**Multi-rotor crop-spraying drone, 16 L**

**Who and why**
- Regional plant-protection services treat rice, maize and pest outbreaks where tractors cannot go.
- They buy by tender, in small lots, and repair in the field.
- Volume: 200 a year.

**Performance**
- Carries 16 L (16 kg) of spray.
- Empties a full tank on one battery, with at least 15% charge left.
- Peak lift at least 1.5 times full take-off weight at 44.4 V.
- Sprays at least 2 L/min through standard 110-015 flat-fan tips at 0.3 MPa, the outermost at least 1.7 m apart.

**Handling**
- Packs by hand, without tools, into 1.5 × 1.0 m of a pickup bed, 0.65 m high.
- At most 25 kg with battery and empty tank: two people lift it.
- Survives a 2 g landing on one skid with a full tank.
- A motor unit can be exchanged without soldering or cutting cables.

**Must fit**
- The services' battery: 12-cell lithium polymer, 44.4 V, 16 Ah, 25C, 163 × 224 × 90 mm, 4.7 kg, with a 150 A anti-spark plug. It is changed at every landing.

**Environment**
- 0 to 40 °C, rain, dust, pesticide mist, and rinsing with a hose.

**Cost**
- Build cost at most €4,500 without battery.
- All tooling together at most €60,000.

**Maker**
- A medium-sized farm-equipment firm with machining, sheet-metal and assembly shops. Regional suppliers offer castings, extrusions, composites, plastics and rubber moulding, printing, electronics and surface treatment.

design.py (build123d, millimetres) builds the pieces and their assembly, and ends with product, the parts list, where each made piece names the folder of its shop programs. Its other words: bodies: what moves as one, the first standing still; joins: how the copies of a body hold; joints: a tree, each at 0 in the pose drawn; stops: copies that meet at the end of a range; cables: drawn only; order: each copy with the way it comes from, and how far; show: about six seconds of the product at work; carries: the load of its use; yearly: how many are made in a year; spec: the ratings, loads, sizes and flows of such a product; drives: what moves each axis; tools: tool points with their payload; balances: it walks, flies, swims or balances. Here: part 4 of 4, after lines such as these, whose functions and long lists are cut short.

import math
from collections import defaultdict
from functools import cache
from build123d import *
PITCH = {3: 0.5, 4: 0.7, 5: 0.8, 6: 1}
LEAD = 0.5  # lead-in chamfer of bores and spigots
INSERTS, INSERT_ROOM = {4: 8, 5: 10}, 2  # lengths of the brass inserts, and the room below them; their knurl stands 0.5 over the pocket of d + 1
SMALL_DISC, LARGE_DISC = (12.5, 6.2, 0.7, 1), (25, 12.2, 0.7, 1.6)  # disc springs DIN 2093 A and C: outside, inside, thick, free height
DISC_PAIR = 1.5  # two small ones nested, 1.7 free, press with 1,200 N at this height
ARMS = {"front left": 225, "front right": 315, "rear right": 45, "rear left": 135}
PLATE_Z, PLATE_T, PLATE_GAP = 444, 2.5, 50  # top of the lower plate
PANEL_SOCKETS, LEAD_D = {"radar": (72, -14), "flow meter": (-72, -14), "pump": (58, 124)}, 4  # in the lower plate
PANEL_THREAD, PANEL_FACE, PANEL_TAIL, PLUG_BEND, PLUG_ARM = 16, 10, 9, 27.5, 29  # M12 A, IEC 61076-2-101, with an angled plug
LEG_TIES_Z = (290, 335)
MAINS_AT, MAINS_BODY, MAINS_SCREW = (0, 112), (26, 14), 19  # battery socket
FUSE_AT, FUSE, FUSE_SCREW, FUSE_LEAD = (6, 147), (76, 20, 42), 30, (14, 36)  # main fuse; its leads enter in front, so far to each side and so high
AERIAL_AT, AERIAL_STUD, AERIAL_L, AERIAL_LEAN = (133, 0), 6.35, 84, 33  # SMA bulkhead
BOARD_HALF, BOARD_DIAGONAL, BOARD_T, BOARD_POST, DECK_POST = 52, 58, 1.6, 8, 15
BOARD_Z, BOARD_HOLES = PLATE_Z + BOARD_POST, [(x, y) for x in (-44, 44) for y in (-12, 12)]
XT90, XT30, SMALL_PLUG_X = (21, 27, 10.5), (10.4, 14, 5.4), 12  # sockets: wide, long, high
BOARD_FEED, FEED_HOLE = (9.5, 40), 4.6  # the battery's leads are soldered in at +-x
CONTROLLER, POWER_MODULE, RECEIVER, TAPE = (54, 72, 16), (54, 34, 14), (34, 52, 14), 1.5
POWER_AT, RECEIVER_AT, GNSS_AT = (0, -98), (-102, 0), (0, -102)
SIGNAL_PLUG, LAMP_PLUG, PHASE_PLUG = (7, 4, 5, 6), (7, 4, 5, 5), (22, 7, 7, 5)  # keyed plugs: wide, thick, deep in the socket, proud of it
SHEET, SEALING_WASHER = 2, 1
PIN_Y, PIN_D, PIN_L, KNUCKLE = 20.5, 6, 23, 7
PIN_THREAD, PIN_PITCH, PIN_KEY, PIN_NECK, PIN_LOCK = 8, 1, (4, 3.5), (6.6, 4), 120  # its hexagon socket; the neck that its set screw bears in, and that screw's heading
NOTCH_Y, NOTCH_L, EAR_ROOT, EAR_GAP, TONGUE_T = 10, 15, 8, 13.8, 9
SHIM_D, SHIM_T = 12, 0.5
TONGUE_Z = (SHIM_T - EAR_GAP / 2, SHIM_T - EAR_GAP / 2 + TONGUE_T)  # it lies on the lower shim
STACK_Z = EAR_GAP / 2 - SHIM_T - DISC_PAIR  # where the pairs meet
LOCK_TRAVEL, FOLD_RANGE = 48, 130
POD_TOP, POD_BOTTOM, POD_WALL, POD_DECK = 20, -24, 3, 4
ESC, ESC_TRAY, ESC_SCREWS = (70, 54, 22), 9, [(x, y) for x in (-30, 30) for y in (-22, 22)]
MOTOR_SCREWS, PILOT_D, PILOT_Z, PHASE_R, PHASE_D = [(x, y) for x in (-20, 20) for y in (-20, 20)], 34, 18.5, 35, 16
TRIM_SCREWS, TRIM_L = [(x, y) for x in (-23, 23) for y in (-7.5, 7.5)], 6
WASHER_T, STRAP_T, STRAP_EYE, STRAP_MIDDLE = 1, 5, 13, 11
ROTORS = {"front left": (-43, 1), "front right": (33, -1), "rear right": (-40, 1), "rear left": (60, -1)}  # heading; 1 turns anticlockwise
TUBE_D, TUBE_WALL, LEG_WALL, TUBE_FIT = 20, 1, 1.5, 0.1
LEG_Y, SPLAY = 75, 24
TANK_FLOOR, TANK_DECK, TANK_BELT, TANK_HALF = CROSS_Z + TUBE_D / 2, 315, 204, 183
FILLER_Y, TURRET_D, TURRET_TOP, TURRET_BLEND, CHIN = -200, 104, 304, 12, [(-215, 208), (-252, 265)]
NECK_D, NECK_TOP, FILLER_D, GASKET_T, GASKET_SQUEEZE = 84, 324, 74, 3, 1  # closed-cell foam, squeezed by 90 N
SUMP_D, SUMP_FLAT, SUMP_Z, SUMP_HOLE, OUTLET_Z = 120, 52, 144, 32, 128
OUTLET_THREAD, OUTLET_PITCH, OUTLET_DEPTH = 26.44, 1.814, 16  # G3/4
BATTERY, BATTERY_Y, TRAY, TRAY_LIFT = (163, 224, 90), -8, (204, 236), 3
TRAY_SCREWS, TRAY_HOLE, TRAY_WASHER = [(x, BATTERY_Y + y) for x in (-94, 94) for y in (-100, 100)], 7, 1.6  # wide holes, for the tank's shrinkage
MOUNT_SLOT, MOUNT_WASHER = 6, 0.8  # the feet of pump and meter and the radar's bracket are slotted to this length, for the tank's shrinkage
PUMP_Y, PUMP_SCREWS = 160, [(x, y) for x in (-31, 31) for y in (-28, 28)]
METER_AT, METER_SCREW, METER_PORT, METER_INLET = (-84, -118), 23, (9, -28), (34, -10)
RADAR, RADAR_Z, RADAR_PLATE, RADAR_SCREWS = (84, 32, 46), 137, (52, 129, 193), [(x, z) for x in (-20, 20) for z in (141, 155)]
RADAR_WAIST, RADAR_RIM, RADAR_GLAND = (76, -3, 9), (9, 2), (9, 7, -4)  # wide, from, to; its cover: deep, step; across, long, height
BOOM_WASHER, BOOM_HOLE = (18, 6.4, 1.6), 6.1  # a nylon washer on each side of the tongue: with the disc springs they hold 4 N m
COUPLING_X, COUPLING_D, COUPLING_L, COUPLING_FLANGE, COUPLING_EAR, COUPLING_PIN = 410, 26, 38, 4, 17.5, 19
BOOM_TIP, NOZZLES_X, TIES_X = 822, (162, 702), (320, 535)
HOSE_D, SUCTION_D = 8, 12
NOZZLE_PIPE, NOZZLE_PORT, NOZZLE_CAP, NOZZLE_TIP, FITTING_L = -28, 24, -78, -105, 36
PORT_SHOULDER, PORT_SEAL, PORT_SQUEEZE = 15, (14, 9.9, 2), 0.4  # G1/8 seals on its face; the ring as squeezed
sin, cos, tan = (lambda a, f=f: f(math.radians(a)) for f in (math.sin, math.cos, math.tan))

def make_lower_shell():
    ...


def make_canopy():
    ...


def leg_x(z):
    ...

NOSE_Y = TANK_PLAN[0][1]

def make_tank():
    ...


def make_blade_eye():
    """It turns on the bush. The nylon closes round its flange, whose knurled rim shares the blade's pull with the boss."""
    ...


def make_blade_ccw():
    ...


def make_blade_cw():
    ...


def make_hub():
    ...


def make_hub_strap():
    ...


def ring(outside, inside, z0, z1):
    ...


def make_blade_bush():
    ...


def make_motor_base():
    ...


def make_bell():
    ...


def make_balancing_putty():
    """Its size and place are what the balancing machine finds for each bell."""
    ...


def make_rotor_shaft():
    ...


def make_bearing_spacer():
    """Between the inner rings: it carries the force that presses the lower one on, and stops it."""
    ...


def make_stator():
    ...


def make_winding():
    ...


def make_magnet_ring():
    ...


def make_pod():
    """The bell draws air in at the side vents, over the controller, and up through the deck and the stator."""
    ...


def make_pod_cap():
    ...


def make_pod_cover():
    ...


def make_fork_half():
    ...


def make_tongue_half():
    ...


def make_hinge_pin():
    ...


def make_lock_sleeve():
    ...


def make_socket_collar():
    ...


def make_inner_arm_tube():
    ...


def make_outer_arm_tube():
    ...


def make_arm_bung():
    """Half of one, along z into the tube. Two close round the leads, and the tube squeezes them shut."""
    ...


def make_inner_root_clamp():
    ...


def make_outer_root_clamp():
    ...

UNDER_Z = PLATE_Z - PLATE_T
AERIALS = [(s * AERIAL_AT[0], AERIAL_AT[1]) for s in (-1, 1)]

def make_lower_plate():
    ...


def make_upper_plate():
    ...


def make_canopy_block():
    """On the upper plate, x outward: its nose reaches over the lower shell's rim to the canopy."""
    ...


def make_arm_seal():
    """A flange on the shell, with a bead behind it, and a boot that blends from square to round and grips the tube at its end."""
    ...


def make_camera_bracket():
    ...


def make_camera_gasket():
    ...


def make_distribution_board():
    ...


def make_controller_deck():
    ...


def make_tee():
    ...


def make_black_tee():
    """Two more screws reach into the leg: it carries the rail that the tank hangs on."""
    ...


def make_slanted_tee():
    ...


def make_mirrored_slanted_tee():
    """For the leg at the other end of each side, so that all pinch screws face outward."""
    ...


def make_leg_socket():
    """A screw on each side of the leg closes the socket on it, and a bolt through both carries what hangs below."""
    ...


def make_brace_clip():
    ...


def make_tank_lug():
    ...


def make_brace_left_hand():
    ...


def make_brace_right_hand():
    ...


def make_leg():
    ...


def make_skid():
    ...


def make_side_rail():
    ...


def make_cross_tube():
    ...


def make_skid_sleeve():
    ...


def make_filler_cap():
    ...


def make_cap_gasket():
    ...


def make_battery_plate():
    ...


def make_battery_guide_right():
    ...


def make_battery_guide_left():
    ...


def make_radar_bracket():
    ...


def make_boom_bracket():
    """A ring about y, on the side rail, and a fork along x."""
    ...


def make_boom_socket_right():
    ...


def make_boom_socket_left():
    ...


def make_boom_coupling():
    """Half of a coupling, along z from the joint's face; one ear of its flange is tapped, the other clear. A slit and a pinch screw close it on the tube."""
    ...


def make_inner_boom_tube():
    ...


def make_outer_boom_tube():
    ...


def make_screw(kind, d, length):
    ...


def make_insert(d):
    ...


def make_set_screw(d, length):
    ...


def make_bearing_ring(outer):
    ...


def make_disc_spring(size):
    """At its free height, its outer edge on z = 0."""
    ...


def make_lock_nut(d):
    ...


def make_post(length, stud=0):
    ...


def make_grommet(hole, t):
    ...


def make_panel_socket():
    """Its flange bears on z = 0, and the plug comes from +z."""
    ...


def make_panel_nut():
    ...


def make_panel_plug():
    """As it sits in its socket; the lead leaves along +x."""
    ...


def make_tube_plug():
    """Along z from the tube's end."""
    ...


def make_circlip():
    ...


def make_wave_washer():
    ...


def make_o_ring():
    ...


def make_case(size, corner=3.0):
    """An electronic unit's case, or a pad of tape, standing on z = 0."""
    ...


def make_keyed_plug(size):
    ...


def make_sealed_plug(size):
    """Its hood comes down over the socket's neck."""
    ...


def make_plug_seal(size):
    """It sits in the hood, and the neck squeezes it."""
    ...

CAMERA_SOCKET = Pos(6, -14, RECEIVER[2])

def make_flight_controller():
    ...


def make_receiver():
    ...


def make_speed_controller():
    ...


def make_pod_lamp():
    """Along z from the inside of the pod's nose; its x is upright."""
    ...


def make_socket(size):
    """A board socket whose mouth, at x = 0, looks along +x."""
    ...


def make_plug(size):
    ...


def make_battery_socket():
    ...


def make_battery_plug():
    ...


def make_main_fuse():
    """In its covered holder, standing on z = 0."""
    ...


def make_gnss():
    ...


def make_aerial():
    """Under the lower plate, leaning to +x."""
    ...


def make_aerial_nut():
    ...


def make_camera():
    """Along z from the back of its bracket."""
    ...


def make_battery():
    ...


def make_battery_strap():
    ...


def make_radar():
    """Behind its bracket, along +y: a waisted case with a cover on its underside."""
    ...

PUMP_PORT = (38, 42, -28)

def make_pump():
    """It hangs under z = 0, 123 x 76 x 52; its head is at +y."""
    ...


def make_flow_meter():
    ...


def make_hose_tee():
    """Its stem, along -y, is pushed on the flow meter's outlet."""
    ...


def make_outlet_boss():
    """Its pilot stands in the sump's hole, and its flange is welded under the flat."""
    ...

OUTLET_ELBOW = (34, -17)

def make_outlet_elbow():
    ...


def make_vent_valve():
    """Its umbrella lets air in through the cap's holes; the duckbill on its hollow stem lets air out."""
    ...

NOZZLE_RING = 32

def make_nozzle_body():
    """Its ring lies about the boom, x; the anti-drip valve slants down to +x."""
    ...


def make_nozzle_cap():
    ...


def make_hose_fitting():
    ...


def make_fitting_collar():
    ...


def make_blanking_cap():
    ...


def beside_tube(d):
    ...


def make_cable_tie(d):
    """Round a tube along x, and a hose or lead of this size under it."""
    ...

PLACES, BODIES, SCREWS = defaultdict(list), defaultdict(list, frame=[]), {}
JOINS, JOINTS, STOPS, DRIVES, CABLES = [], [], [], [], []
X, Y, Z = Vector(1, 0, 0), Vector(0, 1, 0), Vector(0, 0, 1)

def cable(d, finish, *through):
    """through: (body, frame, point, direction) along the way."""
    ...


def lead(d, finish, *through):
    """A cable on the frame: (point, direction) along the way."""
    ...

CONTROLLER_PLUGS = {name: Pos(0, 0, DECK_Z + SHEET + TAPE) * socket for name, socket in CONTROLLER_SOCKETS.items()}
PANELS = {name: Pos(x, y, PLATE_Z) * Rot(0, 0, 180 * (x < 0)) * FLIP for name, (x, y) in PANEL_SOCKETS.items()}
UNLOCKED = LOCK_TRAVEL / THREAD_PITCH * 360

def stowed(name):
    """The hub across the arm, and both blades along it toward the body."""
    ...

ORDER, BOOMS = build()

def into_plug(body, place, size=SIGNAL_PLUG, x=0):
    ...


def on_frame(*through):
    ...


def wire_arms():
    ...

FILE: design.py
def wire_body():
    board, plug = BOARD_Z + BOARD_T, BOARD_Z + BOARD_T + XT30[2] / 2
    fuse = [(FUSE_AT[0] + s * FUSE_LEAD[0], FUSE_AT[1] - FUSE[1] / 2, PLATE_Z + FUSE_LEAD[1]) for s in (-1, 1)]
    lead(6, "red plastic", ((6, MAINS_AT[1], PLATE_Z + 10), Z), (fuse[0], Y))
    for s, colour in ((-1, "black"), (1, "red")):
        lead(6, f"{colour} plastic", ((s * 6, BATTERY_Y + BATTERY[1] / 2, 335), Y), ((s * 6, 142, 370), Z), ((s * 6, MAINS_AT[1], PLATE_Z - 26), Z))
        lead(6, f"{colour} plastic", (fuse[1], -Y) if s > 0 else ((-6, MAINS_AT[1], PLATE_Z + 10), Z), ((s * 8, 84, 480), -Y), ((s * BOARD_FEED[0], BOARD_FEED[1] + 5, board), (0, -0.5, -1)))
    lead(4, "red plastic", ((-SMALL_PLUG_X, -BOARD_HALF - 10, plug), -Y), ((-SMALL_PLUG_X, POWER_AT[1] + POWER_MODULE[1] / 2, plug - 3), -Y))

    def to_controller(d, name, *through):
        cable(d, "black rubber", *on_frame(*through), into_plug("frame", CONTROLLER_PLUGS[name]))

    tail = lambda name: ((*PANEL_SOCKETS[name], PLATE_Z + PANEL_TAIL), Z)
    to_controller(3, "power module", ((0, POWER_AT[1] + 6, PLATE_Z + TAPE + POWER_MODULE[2]), Z), ((0, -70, 480), Y))
    to_controller(3, "satellite antenna", ((-6, GNSS_AT[1] + 26, 503), Y), ((-9, -60, 495), (0, 1, -1.5)))
    to_controller(3, "receiver", ((RECEIVER_AT[0] + RECEIVER[0] / 2, 8, 454), X), ((-62, 8, 468), (1, 0, 1.2)))
    for name, s in (("radar", 1), ("flow meter", -1)):
        to_controller(3, name, tail(name), ((s * 52, -14, 480), -s * X))
    to_controller(2, "pump", tail("pump"), ((36, 100, 478), (-1, -1.5, 0)), ((20, 62, 480), -Y))  # the third core of the pump's lead
    lead(LEAD_D, "black rubber", tail("pump"), ((34, 104, 484), (-1, -1, 0)), ((22, 62, 487), -Y), ((36, 14, 488), -Y), ((36, -30, 488), -Y), ((26, -64, 484), (-0.4, -1, -0.2)),
         ((17, -78, 469), (-0.3, 0, -1)), ((SMALL_PLUG_X, -BOARD_HALF - 10, plug), Y))
    top = PLATE_Z + TAPE + RECEIVER[2]
    cable(3, "black rubber", *on_frame(((0, -147, 466), Y), ((-16, -112, 476), (-0.3, 1, 0)), ((-22, -66, 486), (-0.3, 1, 0)), ((-56, -28, 488), (-1, 0.7, 0)), ((-82, -17, 482), (-1, 0.2, -0.3))),
          into_plug("frame", Pos(*RECEIVER_AT, PLATE_Z + TAPE) * CAMERA_SOCKET))
    lead(1.8, "black rubber", ((RECEIVER_AT[0] - 10, 0, top), Z), ((-123, 0, 470), -X), ((*AERIALS[0], UNDER_Z + 9), -Z))
    lead(1.8, "black rubber", ((RECEIVER_AT[0], 12, top), Z), ((-60, 10, 491.5), X), ((60, 6, 491.5), X), ((*AERIALS[1], UNDER_Z + 9), -Z))

    def up_the_leg(name, *start):
        """From its unit, past the tank's belt and along a leg to its plug."""
        sx, sy = (math.copysign(1, v) for v in PANEL_SOCKETS[name])
        tied = [((sx * leg_x(z), sy * (LEG_Y + beside_tube(LEAD_D)), z), (-sx * sin(SPLAY), 0, cos(SPLAY))) for z in LEG_TIES_Z]
        round_it = [((sx * 148, sy * 76, 378), (0, -sy, 0.9)), ((sx * 130, sy * 28, 408), (-sx * 0.7, -sy, 0.4))] if sy < 0 else [((sx * 126, 108, 385), (-sx * 0.4, 0.4, 1))]
        cable(LEAD_D, "black rubber", *on_frame(*start, ((sx * 190, sy * 108, 205), (0, -sy * 0.3, 1)), *tied, *round_it), ("frame", PANELS[name], (PLUG_ARM, 0, PLUG_BEND), -X))

    up_the_leg("radar", ((RADAR[0] / 2 + RADAR_GLAND[1], NOSE_Y + RADAR[1] / 2, RADAR_Z + RADAR_GLAND[2]), X), ((120, -178, 158), (1, 0.7, 0.5)))
    up_the_leg("flow meter", ((METER_AT[0] - 12, METER_AT[1] + 12, 152), (-1, 0.4, 0)), ((-150, -104, 161), (-1, 0, 0.35)))
    up_the_leg("pump", ((22, PUMP_Y - 45, TANK_FLOOR - 27), X), ((150, 112, 156), (1, 0, 0.4)))


def lay_hoses():
    hose, (px, py, pz) = "#d9dccd plastic", PUMP_PORT
    py, pz, (mx, my), mz = py + PUMP_Y, pz + TANK_FLOOR, METER_AT, TANK_FLOOR + METER_PORT[1]
    lead(SUCTION_D, hose, ((OUTLET_ELBOW[0], 0, OUTLET_Z + OUTLET_ELBOW[1]), X), ((95, 60, 118), Y), ((95, 145, 134), Y), ((px, py, pz), -X))
    lead(HOSE_D, hose, ((-px, py, pz), -X), ((-85, 140, 134), -Y), ((-50, 0, 122), (0.3, -1, 0)), ((-14, -95, 130), -Y), ((mx + METER_INLET[0], my + METER_INLET[1], mz), -X))
    for (name, at), s in zip(BOOMS.items(), (-1, 1)):
        body, reach = f"{name} boom", PORT_SHOULDER + PORT_SEAL[2] + FITTING_L
        cable(HOSE_D, hose, ("frame", Pos(), (mx + METER_PORT[0] + s * 20, my + 54, mz), s * X), ("frame", Pos(), (s * 170, -30, 146), (s, 0.35, 0)), ("frame", Pos(), (s * 240, -2, 143), (s, 0.2, -0.1)),
              (body, at, (NOZZLES_X[0] - reach, 0, NOZZLE_PIPE), X))
        cable(HOSE_D, hose, *((body, at, (x, 0, z), X) for x, z in ((NOZZLES_X[0] + reach, NOZZLE_PIPE), (TIES_X[0], -beside_tube(HOSE_D)), (COUPLING_X + 15, -43), (TIES_X[1], -beside_tube(HOSE_D)), (NOZZLES_X[1] - reach, NOZZLE_PIPE))))


wire_arms()
wire_body()
lay_hoses()


def copies(piece, shape):
    return [place * shape for place in PLACES[piece]]


def screws(piece):
    return copies(piece, make_screw(*SCREWS[piece]))


if __name__ == "__main__":
    assembly = Compound(children=[
        *copies("Leg", make_leg()),  # Leg
        *copies("Tee", make_tee()),  # Tee
        *copies("Slanted tee", make_slanted_tee()),  # Slanted tee
        *copies("Mirrored slanted tee", make_mirrored_slanted_tee()),  # Mirrored slanted tee
        *copies("Black tee", make_black_tee()),  # Black tee
        *copies("Brace clip", make_brace_clip()),  # Brace clip
        *copies("Brace right hand", make_brace_right_hand()),  # Brace right hand
        *copies("Leg socket", make_leg_socket()),  # Leg socket
        *copies("Brace left hand", make_brace_left_hand()),  # Brace left hand
        *copies("Side rail", make_side_rail()),  # Side rail
        *copies("Tank lug", make_tank_lug()),  # Tank lug
        *copies("Boom bracket", make_boom_bracket()),  # Boom bracket
        *copies("Skid", make_skid()),  # Skid
        *copies("Skid sleeve", make_skid_sleeve()),  # Skid sleeve
        *copies("Cross tube", make_cross_tube()),  # Cross tube
        *copies("Tank", make_tank()),  # Tank
        *copies("Insert M4", make_insert(4)),  # Insert M4
        *copies("Insert M5", make_insert(5)),  # Insert M5
        *copies("Outlet boss", make_outlet_boss()),  # Outlet boss
        *copies("Outlet elbow", make_outlet_elbow()),  # Outlet elbow
        *copies("Pump", make_pump()),  # Pump
        *copies("Flow meter", make_flow_meter()),  # Flow meter
        *copies("Hose tee", make_hose_tee()),  # Hose tee
        *copies("Radar bracket", make_radar_bracket()),  # Radar bracket
        *copies("Radar", make_radar()),  # Radar
        *copies("Plate spacer", ring(12, 4.3, 0, TRAY_LIFT)),  # Plate spacer
        *copies("Battery plate", make_battery_plate()),  # Battery plate
        *copies("Battery pad", make_case((12, 200, TAPE))),  # Battery pad
        *copies("Battery guide left", make_battery_guide_left()),  # Battery guide left
        *copies("Battery guide right", make_battery_guide_right()),  # Battery guide right
        *copies("Wide washer M4", ring(12, 4.3, 0, TRAY_WASHER)),  # Wide washer M4
        *copies("Washer M4", ring(9, 4.3, 0, MOUNT_WASHER)),  # Washer M4
        *copies("Washer M5", ring(10, 5.3, 0, 1)),  # Washer M5
        *copies("Lower plate", make_lower_plate()),  # Lower plate
        *copies("Inner root clamp", make_inner_root_clamp()),  # Inner root clamp
        *copies("Outer root clamp", make_outer_root_clamp()),  # Outer root clamp
        *copies("Frame post", make_post(PLATE_GAP)),  # Frame post
        *copies("Board post", make_post(BOARD_POST)),  # Board post
        *copies("Panel socket", make_panel_socket()),  # Panel socket
        *copies("Panel nut", make_panel_nut()),  # Panel nut
        *copies("Panel plug", make_panel_plug()),  # Panel plug
        *copies("Battery socket", make_battery_socket()),  # Battery socket
        *copies("Main fuse", make_main_fuse()),  # Main fuse
        *copies("Distribution board", make_distribution_board()),  # Distribution board
        *copies("XT90 socket", make_socket(XT90)),  # XT90 socket
        *copies("XT90 plug", make_plug(XT90)),  # XT90 plug
        *copies("XT30 socket", make_socket(XT30)),  # XT30 socket
        *copies("XT30 plug", make_plug(XT30)),  # XT30 plug
        *copies("Deck post", make_post(DECK_POST, 5)),  # Deck post
        *copies("Controller deck", make_controller_deck()),  # Controller deck
        *copies("Flight controller tape", make_case((46, 60, TAPE))),  # Flight controller tape
        *copies("Flight controller", make_flight_controller()),  # Flight controller
        *copies("Signal plug", make_keyed_plug(SIGNAL_PLUG)),  # Signal plug
        *copies("Power module tape", make_case((46, 28, TAPE))),  # Power module tape
        *copies("Power module", make_case(POWER_MODULE)),  # Power module
        *copies("Receiver tape", make_case((28, 46, TAPE))),  # Receiver tape
        *copies("Receiver", make_receiver()),  # Receiver
        *copies("Lower shell", make_lower_shell()),  # Lower shell
        *copies("Arm seal", make_arm_seal()),  # Arm seal
        *copies("Camera bracket", make_camera_bracket()),  # Camera bracket
        *copies("Camera", make_camera()),  # Camera
        *copies("Camera gasket", make_camera_gasket()),  # Camera gasket
        *copies("Sealing washer", ring(6, 3, 0, SEALING_WASHER)),  # Sealing washer
        *copies("Lock nut M3", make_lock_nut(3)),  # Lock nut M3
        *copies("Aerial", make_aerial()),  # Aerial
        *copies("Aerial nut", make_aerial_nut()),  # Aerial nut
        *copies("Lead tie", make_cable_tie(LEAD_D)),  # Lead tie
        *copies("Fork half", make_fork_half()),  # Fork half
        *copies("Tongue half", make_tongue_half()),  # Tongue half
        *copies("Lower hinge shim", ring(SHIM_D, PIN_THREAD + 0.1, 0, SHIM_T)),  # Lower hinge shim
        *copies("Upper hinge shim", ring(SHIM_D, PIN_D + 0.1, 0, SHIM_T)),  # Upper hinge shim
        *copies("Small disc spring", make_disc_spring(SMALL_DISC)),  # Small disc spring
        *copies("Hinge pin", make_hinge_pin()),  # Hinge pin
        *copies("Set screw M3x3", make_set_screw(3, 3)),  # Set screw M3x3
        *copies("O-ring", make_o_ring()),  # O-ring
        *copies("Lock sleeve", make_lock_sleeve()),  # Lock sleeve
        *copies("Socket collar", make_socket_collar()),  # Socket collar
        *copies("Inner arm tube", make_inner_arm_tube()),  # Inner arm tube
        *copies("Outer arm tube", make_outer_arm_tube()),  # Outer arm tube
        *copies("Arm bung", make_arm_bung()),  # Arm bung
        *copies("Motor base", make_motor_base()),  # Motor base
        *copies("Bearing outer ring", make_bearing_ring(True)),  # Bearing outer ring
        *copies("Bearing inner ring", make_bearing_ring(False)),  # Bearing inner ring
        *copies("Stator", make_stator()),  # Stator
        *copies("Winding", make_winding()),  # Winding
        *copies("Wave washer", make_wave_washer()),  # Wave washer
        *copies("Bell", make_bell()),  # Bell
        *copies("Rotor shaft", make_rotor_shaft()),  # Rotor shaft
        *copies("Magnet ring", make_magnet_ring()),  # Magnet ring
        *copies("Balancing putty", make_balancing_putty()),  # Balancing putty
        *copies("Bearing spacer", make_bearing_spacer()),  # Bearing spacer
        *copies("Circlip", make_circlip()),  # Circlip
        *copies("Pod", make_pod()),  # Pod
        *copies("Phase grommet", make_grommet(PHASE_D, POD_DECK)),  # Phase grommet
        *copies("Pod lamp", make_pod_lamp()),  # Pod lamp
        *copies("Pod cover", make_pod_cover()),  # Pod cover
        *copies("Speed controller", make_speed_controller()),  # Speed controller
        *copies("Phase plug", make_sealed_plug(PHASE_PLUG)),  # Phase plug
        *copies("Phase plug seal", make_plug_seal(PHASE_PLUG)),  # Phase plug seal
        *copies("Lamp plug", make_sealed_plug(LAMP_PLUG)),  # Lamp plug
        *copies("Lamp plug seal", make_plug_seal(LAMP_PLUG)),  # Lamp plug seal
        *copies("Pod cap", make_pod_cap()),  # Pod cap
        *copies("Upper plate", make_upper_plate()),  # Upper plate
        *copies("Canopy block", make_canopy_block()),  # Canopy block
        *copies("Satellite antenna tape", make_case((36, 36, TAPE))),  # Satellite antenna tape
        *copies("Satellite antenna", make_gnss()),  # Satellite antenna
        *copies("Inner boom tube", make_inner_boom_tube()),  # Inner boom tube
        *copies("Nozzle body", make_nozzle_body()),  # Nozzle body
        *copies("Nozzle cap", make_nozzle_cap()),  # Nozzle cap
        *copies("Port seal", ring(*PORT_SEAL[:2], 0, PORT_SEAL[2] + PORT_SQUEEZE)),  # Port seal
        *copies("Hose fitting", make_hose_fitting()),  # Hose fitting
        *copies("Fitting collar", make_fitting_collar()),  # Fitting collar
        *copies("Boom socket left", make_boom_socket_left()),  # Boom socket left
        *copies("Boom coupling", make_boom_coupling()),  # Boom coupling
        *copies("Outer boom tube", make_outer_boom_tube()),  # Outer boom tube
        *copies("Cap seal", ring(9.5, 5, 0, 1.2)),  # Cap seal
        *copies("Blanking cap", make_blanking_cap()),  # Blanking cap
        *copies("Tube plug", make_tube_plug()),  # Tube plug
        *copies("Hose tie", make_cable_tie(HOSE_D)),  # Hose tie
        *copies("Boom washer", ring(*BOOM_WASHER[:2], 0, BOOM_WASHER[2])),  # Boom washer
        *copies("Washer M6", ring(12, 6.4, 0, 1.6)),  # Washer M6
        *copies("Lock nut M6", make_lock_nut(6)),  # Lock nut M6
        *copies("Boom socket right", make_boom_socket_right()),  # Boom socket right
        *copies("Canopy", make_canopy()),  # Canopy
        *copies("Hub", make_hub()),  # Hub
        *copies("Blade bush", make_blade_bush()),  # Blade bush
        *copies("Blade washer", ring(25, 12.2, 0, WASHER_T)),  # Blade washer
        *copies("Blade CCW", make_blade_ccw()),  # Blade CCW
        *copies("Blade eye", make_blade_eye()),  # Blade eye
        *copies("Blade spring", make_disc_spring(LARGE_DISC)),  # Blade spring
        *copies("Lock nut M5", make_lock_nut(5)),  # Lock nut M5
        *copies("Hub strap", make_hub_strap()),  # Hub strap
        *copies("Trim screw", make_set_screw(5, TRIM_L)),  # Trim screw
        *copies("Blade CW", make_blade_cw()),  # Blade CW
        *copies("Filler cap", make_filler_cap()),  # Filler cap
        *copies("Cap gasket", make_cap_gasket()),  # Cap gasket
        *copies("Vent valve", make_vent_valve()),  # Vent valve
        *copies("Battery", make_battery()),  # Battery
        *copies("Battery strap", make_battery_strap()),  # Battery strap
        *copies("Battery plug", make_battery_plug()),  # Battery plug
        *screws("Button screw M3x10"),  # Button screw M3x10
        *screws("Button screw M3x25"),  # Button screw M3x25
        *screws("Button screw M3x30"),  # Button screw M3x30
        *screws("Button screw M3x5"),  # Button screw M3x5
        *screws("Button screw M3x6"),  # Button screw M3x6
        *screws("Button screw M3x8"),  # Button screw M3x8
        *screws("Button screw M4x10"),  # Button screw M4x10
        *screws("Button screw M4x16"),  # Button screw M4x16
        *screws("Button screw M5x16"),  # Button screw M5x16
        *screws("Button screw M5x35"),  # Button screw M5x35
        *screws("Button screw M6x35"),  # Button screw M6x35
        *screws("Cap screw M3x10"),  # Cap screw M3x10
        *screws("Cap screw M3x12"),  # Cap screw M3x12
        *screws("Cap screw M3x14"),  # Cap screw M3x14
        *screws("Cap screw M3x8"),  # Cap screw M3x8
        *screws("Cap screw M4x10"),  # Cap screw M4x10
        *screws("Cap screw M4x12"),  # Cap screw M4x12
        *screws("Cap screw M4x16"),  # Cap screw M4x16
        *screws("Cap screw M5x25"),  # Cap screw M5x25
    ])

ALUMINIUM, RED, BLACK, CARBON = "aluminium 6061-T6", "#a8232a anodised aluminium", "#1c1c1e anodised aluminium", "#2e2f33 anodised aluminium"


def made(name, material, finish, **words):
    return {name: {"folder": name.lower().replace(" ", "_"), "material": material, "finish": finish, **words}}


def bought(name, sold_as, material, finish, grams, **words):
    return {name: {"bought": sold_as, "material": material, "finish": finish, "grams": grams, **words}}


def thread(male, d, start, end, pitch=None):
    return {"male": male, "d": d, "pitch": pitch or PITCH[d], "from": list(start), "to": list(end)}


G18 = dict(d=9.7, pitch=0.907)  # G1/8
STATOR = "wound outrunner motor stator 94 x 16, 36 slots, 110 KV, 12S, 80 A"
NOZZLE = "anti-drip spray nozzle with strainer and 110-015 flat fan tip, G1/8, for 20 mm boom"
PANEL = "M12 A flange socket with potted leads, 4 poles, M16x1.5, IP67, 4 A"
SEALED_PHASES = "sealed, keyed motor plug with wire seals, three 5.5 mm bullet contacts, 100 A, IP67"
SEALED_LAMP = "sealed, keyed, latching plug with wire seals, 2 poles, 3 A, IP67"
FITTING = "push-in fitting G1/8 female, for 8 mm hose"
PIECES = [
    *(made(n, ALUMINIUM, RED) for n in ("Tee", "Slanted tee", "Mirrored slanted tee", "Leg socket", "Boom bracket", "Boom socket left", "Boom socket right", "Boom coupling", "Lock sleeve", "Socket collar", "Pod", "Pod cap", "Pod cover", "Motor base", "Bell")),
    *(made(n, ALUMINIUM, BLACK) for n in ("Black tee", "Brace clip", "Tank lug", "Inner root clamp", "Outer root clamp", "Canopy block", "Hub", "Blade eye", "Radar bracket", "Camera bracket", "Controller deck")),
    *(made(n, ALUMINIUM, CARBON) for n in ("Side rail", "Cross tube", "Inner arm tube", "Outer arm tube", "Inner boom tube", "Outer boom tube")),
    *(made(n, "aluminium 7075-T6", CARBON) for n in ("Leg", "Skid", "Lower plate", "Upper plate")),
    made("Fork half", "aluminium 7075-T6", RED),
    made("Tongue half", "aluminium 7075-T6", RED, threads=[thread(False, PIN_THREAD, *((0, PIN_Y, z) for z in TONGUE_Z), PIN_PITCH)]),

    made("Hinge pin", "stainless steel 303", "stainless steel", threads=[thread(True, PIN_THREAD, (0, 0, STACK_Z - DISC_PAIR), (0, 0, -EAR_GAP / 2 - LEAD), PIN_PITCH)]),
    made("Hub strap", "aluminium 7075-T6", BLACK),
    *(made(n, "aluminium 5052-H32", BLACK) for n in ("Brace left hand", "Brace right hand")),
    *(made(n, "ABS", "#f5321c paint") for n in ("Lower shell", "Canopy")),
    *(made(n, "PA6-GF30", "#474d5c plastic") for n in ("Blade CCW", "Blade CW")),
    *(made(f"Battery guide {side}", "PA12", "white plastic") for side in ("left", "right")),
    made("Battery plate", ALUMINIUM, "#d5d7d8 anodised aluminium"),
    made("Tank", "HDPE", "#ecece8 plastic"),
    made("Filler cap", "PP", "#16141a plastic"),
    *(made(n, "stainless steel 303", "stainless steel") for n in ("Rotor shaft", "Bearing spacer", "Blade bush")),
    *(made(n, "rubber EPDM", "black rubber") for n in ("Arm seal", "Arm bung")),
    *(made(n, "foam", "black rubber") for n in ("Camera gasket", "Cap gasket")),  # closed-cell EPDM
    made("Skid sleeve", "foam", "#3a3b3e rubber"),
    made("Distribution board", "FR4", "green plastic"),
    *({name: {"bought": f"{'ISO4762' if kind == 'Cap' else 'ISO7380'} M{d}x{length}", "finish": "stainless steel"}} for name, (kind, d, length) in SCREWS.items()),
    *({f"Lock nut M{d}": {"bought": f"ISO10511 M{d}", "finish": "stainless steel"}} for d in (3, 5, 6)),
    *({f"Washer M{d}": {"bought": f"ISO7089 M{d}", "finish": "stainless steel"}} for d in (4, 5, 6)),
    *({f"Insert M{d}": {"bought": f"INSERT M{d}x{length}"}} for d, length in INSERTS.items()),
    {"Set screw M3x3": {"bought": "ISO4026 M3x3", "finish": "stainless steel"}, "Bearing outer ring": {"bought": "BEARING 6001"}, "Bearing inner ring": {"bought": "BEARING 6001"}},  # sealed, 2RS
    bought("Wide washer M4", "thick washer DIN 7349 M4, 12 x 1.6, stainless", "stainless steel 304", "stainless steel", 1.2),
    {"Trim screw": {"bought": f"ISO4026 M5x{TRIM_L}", "finish": "stainless steel"}},
    bought("Balancing putty", "two-part epoxy balancing compound", "epoxy", "#3d5fc0 plastic", 0.15),
    *(bought(f"{n} hinge shim", f"shim washer {d + 0.1} x {SHIM_D} x {SHIM_T}, phosphor bronze", "phosphor bronze", "bronze", 0.3) for n, d in (("Lower", PIN_THREAD), ("Upper", PIN_D))),
    bought("Small disc spring", "disc spring DIN 2093 A, 12.5 x 6.2 x 0.7, 660 N, stainless", "stainless spring steel 301", "stainless steel", 0.5, flexible=True),
    bought("Blade spring", "disc spring DIN 2093 C, 25 x 12.2 x 0.7, 600 N, stainless", "stainless spring steel 301", "stainless steel", 2.1, flexible=True),
    bought("Boom washer", "plastic washer M6, 6.4 x 18 x 1.6, wide, nylon", "PA6", "black plastic", 0.4),
    bought("O-ring", "O-ring 51 x 2", "rubber NBR", "black rubber", 0.6),
    bought("Circlip", "shaft circlip DIN 471 12 x 1, groove 11.5 x 1.1", "spring steel", "blackened spring steel", 0.5, flexible=True),
    bought("Wave washer", "wave spring washer for bearing 6001, 27.6 x 23 x 0.3, 40 N", "spring steel", "bright steel", 0.4, flexible=True),
    bought("Blade washer", "PTFE washer 12.2 x 25 x 1", "PTFE", "white plastic", 0.8),
    bought("Plate spacer", "nylon spacer 4.3 x 12 x 3", "PA6", "black plastic", 0.3),
    bought("Frame post", "hexagon standoff M3 x 50, female-female, brass", "brass", "brass", 10.4, threads=[thread(False, 3, (0, 0, 0), (0, 0, 8)), thread(False, 3, (0, 0, PLATE_GAP), (0, 0, PLATE_GAP - 8))]),
    bought("Board post", "hexagon standoff M3 x 8, female-female, brass", "brass", "brass", 1.3, threads=[thread(False, 3, (0, 0, 0), (0, 0, BOARD_POST))]),
    bought("Deck post", "hexagon standoff M3 x 15, male-female, brass", "brass", "brass", 3, threads=[thread(True, 3, (0, 0, 0), (0, 0, -5)), thread(False, 3, (0, 0, DECK_POST), (0, 0, DECK_POST - 8))]),
    bought("Panel socket", PANEL, "brass", "nickel", 20, threads=[thread(True, PANEL_THREAD, (0, 0, 0), (0, 0, PANEL_FACE), 1.5), thread(False, 12, (0, 0, 1), (0, 0, PANEL_FACE), 1)]),
    bought("Panel nut", "hex lock nut M16x1.5, 19 across flats, 3 high", "brass", "nickel", 2.8, threads=[thread(False, PANEL_THREAD, (0, 0, 0), (0, 0, 3), 1.5)]),
    bought("Panel plug", "M12 A angled plug, moulded on its lead, 4 poles, IP67, 4 A", "PA6", "black plastic", 23, threads=[thread(True, 12, (0, 0, 1.5), (0, 0, PANEL_FACE), 1)]),
    bought("Signal plug", "keyed, latching signal plug, 4 poles, 3 A", "PA6", "white plastic", 0.4),
    bought("Phase plug", SEALED_PHASES, "PA6", "yellow plastic", 10),
    bought("Phase plug seal", SEALED_PHASES, "silicone", "black rubber", 0.2),
    bought("Lamp plug", SEALED_LAMP, "PA6", "black plastic", 1),
    bought("Lamp plug seal", SEALED_LAMP, "silicone", "black rubber", 0.1),
    bought("Phase grommet", "rubber grommet for a 16 mm hole, 16 x 12, 4 mm panel", "rubber", "black rubber", 1.5, flexible=True),
    bought("Tube plug", "ribbed end plug for 20 x 1 tube", "LDPE", "black plastic", 1.5),
    bought("Battery pad", "self-adhesive foam strip 12 x 200, 1.5 thick", "foam", "black rubber", 1),
    *(bought(n, "cable tie 3.6 x 140, nylon, 180 N", "PA6", "black plastic", 0.5, flexible=True) for n in ("Hose tie", "Lead tie")),
    bought("Stator", STATOR, "electrical steel M270-35A", "dark grey steel", 330),
    bought("Winding", STATOR, "copper", "copper", 190),
    bought("Magnet ring", "outrunner motor rotor ring 102 x 22.5, 42 magnets", "steel", "#18181a paint", 150),
    bought("Speed controller", "brushless speed controller 12S to 14S, 80 A, 120 A peak, potted, IP67", "aluminium", "dark grey paint", 110, threads=[thread(False, 3, (x, y, 0), (x, y, 6)) for x, y in ESC_SCREWS]),
    bought("Pod lamp", "LED navigation lamp 5 V 1 W, green, potted, IP67", "PC", "#3fa052 plastic", 4),
    bought("XT90 socket", "XT90PW board socket, 45 A, 90 A peak", "PA6", "yellow plastic", 9),
    bought("XT90 plug", "XT90 cable plug, 45 A, 90 A peak", "PA6", "yellow plastic", 8),
    bought("XT30 socket", "XT30PW board socket, 15 A", "PA6", "yellow plastic", 1.5),
    bought("XT30 plug", "XT30 cable plug, 15 A", "PA6", "yellow plastic", 1.5),
    bought("Battery socket", "anti-spark panel socket, 150 A, 330 A peak, brass nuts in its flange", "PA6", "black plastic", 22, threads=[thread(False, 3, (s * MAINS_SCREW, 0, 0), (s * MAINS_SCREW, 0, 4)) for s in (-1, 1)]),
    bought("Battery plug", "anti-spark cable plug, 150 A, 330 A peak", "PA6", "black plastic", 18),
    bought("Main fuse", "fast fuse 350 A, 80 V DC, breaks 6 kA, in a covered holder with brass nuts in its base", "PA6-GF30", "black plastic", 90, threads=[thread(False, 3, (s * FUSE_SCREW, 0, 0), (s * FUSE_SCREW, 0, 4)) for s in (-1, 1)]),
    bought("Battery", "lithium polymer battery 12S 44.4 V 16 Ah 25C, with protection board and thermistor", "aluminium", "#e9e9ee paint", 4700),
    bought("Battery strap", "hook-and-loop strap 25 x 600", "fabric", "#b4b7bb fabric", 14),
    bought("Flight controller", "agricultural flight controller with inertial unit and barometer, 5 V 3 W", "aluminium", "black paint", 90),
    bought("Power module", "power module 12S to 5 V 3 A and 12 V 2 A, fused", "aluminium", "black paint", 42),
    bought("Receiver", "radio and video receiver 2.4 GHz, 12 V 2 W", "aluminium", "dark grey paint", 30),
    bought("Satellite antenna", "GNSS antenna with compass, 5 V 0.5 W", "ABS", "black plastic", 45),
    *(bought(f"{n} tape", f"acrylic foam mounting pad {size}, 1.5 thick", "foam", "grey rubber", 1) for n, size in (("Flight controller", "46 x 60"), ("Power module", "46 x 28"), ("Receiver", "46 x 28"), ("Satellite antenna", "36 x 36"))),
    bought("Aerial", "swivel whip antenna 2.4 GHz, SMA bulkhead", "TPE", "black plastic", 10, threads=[thread(True, AERIAL_STUD, (0, 0, 0), (0, 0, 9), 0.706)]),
    bought("Aerial nut", "SMA panel nut 1/4-36", "brass", "brass", 0.5, threads=[thread(False, AERIAL_STUD, (0, 0, 0), (0, 0, 2), 0.706)]),
    bought("Camera", "FPV camera 12 V 2 W", "ABS", "black plastic", 25),
    bought("Radar", "24 GHz height radar 12 V 1.5 W, IP67", "ABS", "black plastic", 110, threads=[thread(False, 3, (x, 0, z - RADAR_Z), (x, 6, z - RADAR_Z)) for x, z in RADAR_SCREWS]),
    bought("Pump", "brushless diaphragm pump for 12S packs, 36 to 52 V 60 W, 5 L/min, 0.35 MPa, IP67, with hose nuts", "PA6-GF30", "black plastic", 388),
    bought("Flow meter", "turbine flow meter 0.3 to 6 L/min, 5 V", "acetal (POM)", "white plastic", 35),
    bought("Hose tee", "push-in tee for 8 mm hose", "acetal (POM)", "black plastic", 9),
    bought("Outlet boss", "spin-weld tank fitting, G3/4 female", "HDPE", "#ecece8 plastic", 11, threads=[thread(False, OUTLET_THREAD, (0, 0, 0), (0, 0, OUTLET_DEPTH), OUTLET_PITCH)]),
    bought("Outlet elbow", "tank outlet G3/4 with seal, strainer and swivel push-in elbow for 12 mm hose", "PP", "white plastic", 32, threads=[thread(True, OUTLET_THREAD, (0, 0, 0), (0, 0, OUTLET_DEPTH - 2), OUTLET_PITCH)]),
    bought("Sealing washer", "EPDM sealing washer 3 x 6 x 1", "rubber EPDM", "black rubber", 0.1),
    bought("Vent valve", "two-way vent valve 12 mm, umbrella and duckbill, opens at 10 mbar", "silicone", "black rubber", 0.2),
    bought("Nozzle body", NOZZLE, "acetal (POM)", "black plastic", 48,
           threads=[*(thread(True, start=(s * PORT_SHOULDER, 0, NOZZLE_PIPE), end=(s * NOZZLE_PORT, 0, NOZZLE_PIPE), **G18) for s in (-1, 1)), *(thread(False, 3, (0, s * NOZZLE_RING / 2, 0), (0, s * TUBE_D / 2, 0)) for s in (-1, 1))]),
    bought("Nozzle cap", NOZZLE, "acetal (POM)", "#1fae7e plastic", 9),
    bought("Hose fitting", FITTING, "brass", "brass", 20, threads=[thread(False, start=(0, 0, 0), end=(0, 0, 8), **G18)]),
    bought("Port seal", "flat sealing ring for G1/8, 9.9 x 14 x 2.4, EPDM", "rubber EPDM", "black rubber", 0.2),
    bought("Cap seal", "flat sealing ring 5 x 9.5 x 1.2, EPDM", "rubber EPDM", "black rubber", 0.1),
    bought("Fitting collar", FITTING, "acetal (POM)", "#3d5fc0 plastic", 0.5),
    bought("Blanking cap", "blanking cap G1/8", "acetal (POM)", "black plastic", 6, threads=[thread(False, start=(0, 0, 0), end=(0, 0, 8), **G18)]),
]

every = lambda joint, value: {f"{name} {joint}": value for name in ARMS}
both_booms = lambda angle: {"left boom": angle, "right boom": angle}
STOWED = {joint: value for name in ARMS for joint, value in stowed(name).items()}

product = {
    "name": "Folding four-rotor crop sprayer, 16 L",
    "yearly": 200,
    "pieces": {name: words for piece in PIECES for name, words in piece.items()},
    "bodies": BODIES,
    "joins": JOINS,
    "joints": JOINTS,
    "stops": STOPS,
    "drives": DRIVES,
    "tools": [{"on": "Tank-1", "at": [0, 0, 240], "payload_kg": 16}],
    "carries": [{"on": ["Tank-1"], "newtons": 157}],
    "balances": True,
    # Rails:
    #   44.4 V, 118 A in hover with a full tank, 320 A peak: battery, 8 AWG pair, anti-spark plug (the isolator), main fuse 350 A, distribution board.
    #     XT90 J2 to J5, 12 AWG pair in each arm: speed controllers, 30 A, 80 A peak; three 12 AWG phases from each to its stator; 5 V from each to its pod lamp.
    #     XT30 J6, fused: power module. XT30 J7, fused: pump, 2 A, through its M12 socket.
    #   5 V 3 A and 12 V 2 A from the power module: flight controller, which feeds radar and flow meter (each through an M12 socket), satellite antenna and receiver; that feeds the camera.
    #   The main fuse carries full thrust and blows only on a short, as a blown one drops the craft.
    # Signals: a white lead from the flight controller to each speed controller and to the third core of the pump's lead. The rotors are sensorless and have no brakes.
    # Stop: the pilot disarms by radio, and the speed controllers stop without their signal.
    # Liquid: outlet elbow, 12 mm hose, pump, 8 mm hose, flow meter, tee, inner and outer nozzle of each boom: 2.3 L/min at 0.3 MPa. Air passes both ways through the cap's vent valve.
    "cables": CABLES,
    "order": ORDER,
    "show": [
        {"move": {f"{name} rotor": hand * 1440 for name, (_, hand) in ROTORS.items()}, "seconds": 2.5, "steady": True},
        {"move": {**STOWED, **{f"{name} rotor": hand * 1440 + STOWED[f"{name} rotor"] for name, (_, hand) in ROTORS.items()}, **every("lock", UNLOCKED)}, "seconds": 1},
        {"move": {**every("fold", FOLD_RANGE), **both_booms(90)}, "seconds": 1.5},
        {"move": {**every("fold", 0), **both_booms(0)}, "seconds": 1.5},
        {"move": {**every("blade 1", 0), **every("blade 2", 0), **every("lock", 0)}, "seconds": 0.8},
    ],
    "spec": {
        "grams": 22500,
        "volts": 44.4,
        "loads": [{"in": "Tank-1", "bar": 0.02}, {"in": "Filler cap-1", "bar": 0.02}, {"on": "Pod-1", "newtons": 200, "way": [0, 0, 1]}],  # a vented tank's head; a rotor's peak thrust
        "flows": [{"of": "water", "bar": 0.02, "in": [0, FILLER_Y, NECK_TOP - 10], "out": [OUTLET_ELBOW[0] - 2, 0, OUTLET_Z + OUTLET_ELBOW[1]], "bore": 8}],
    },
}
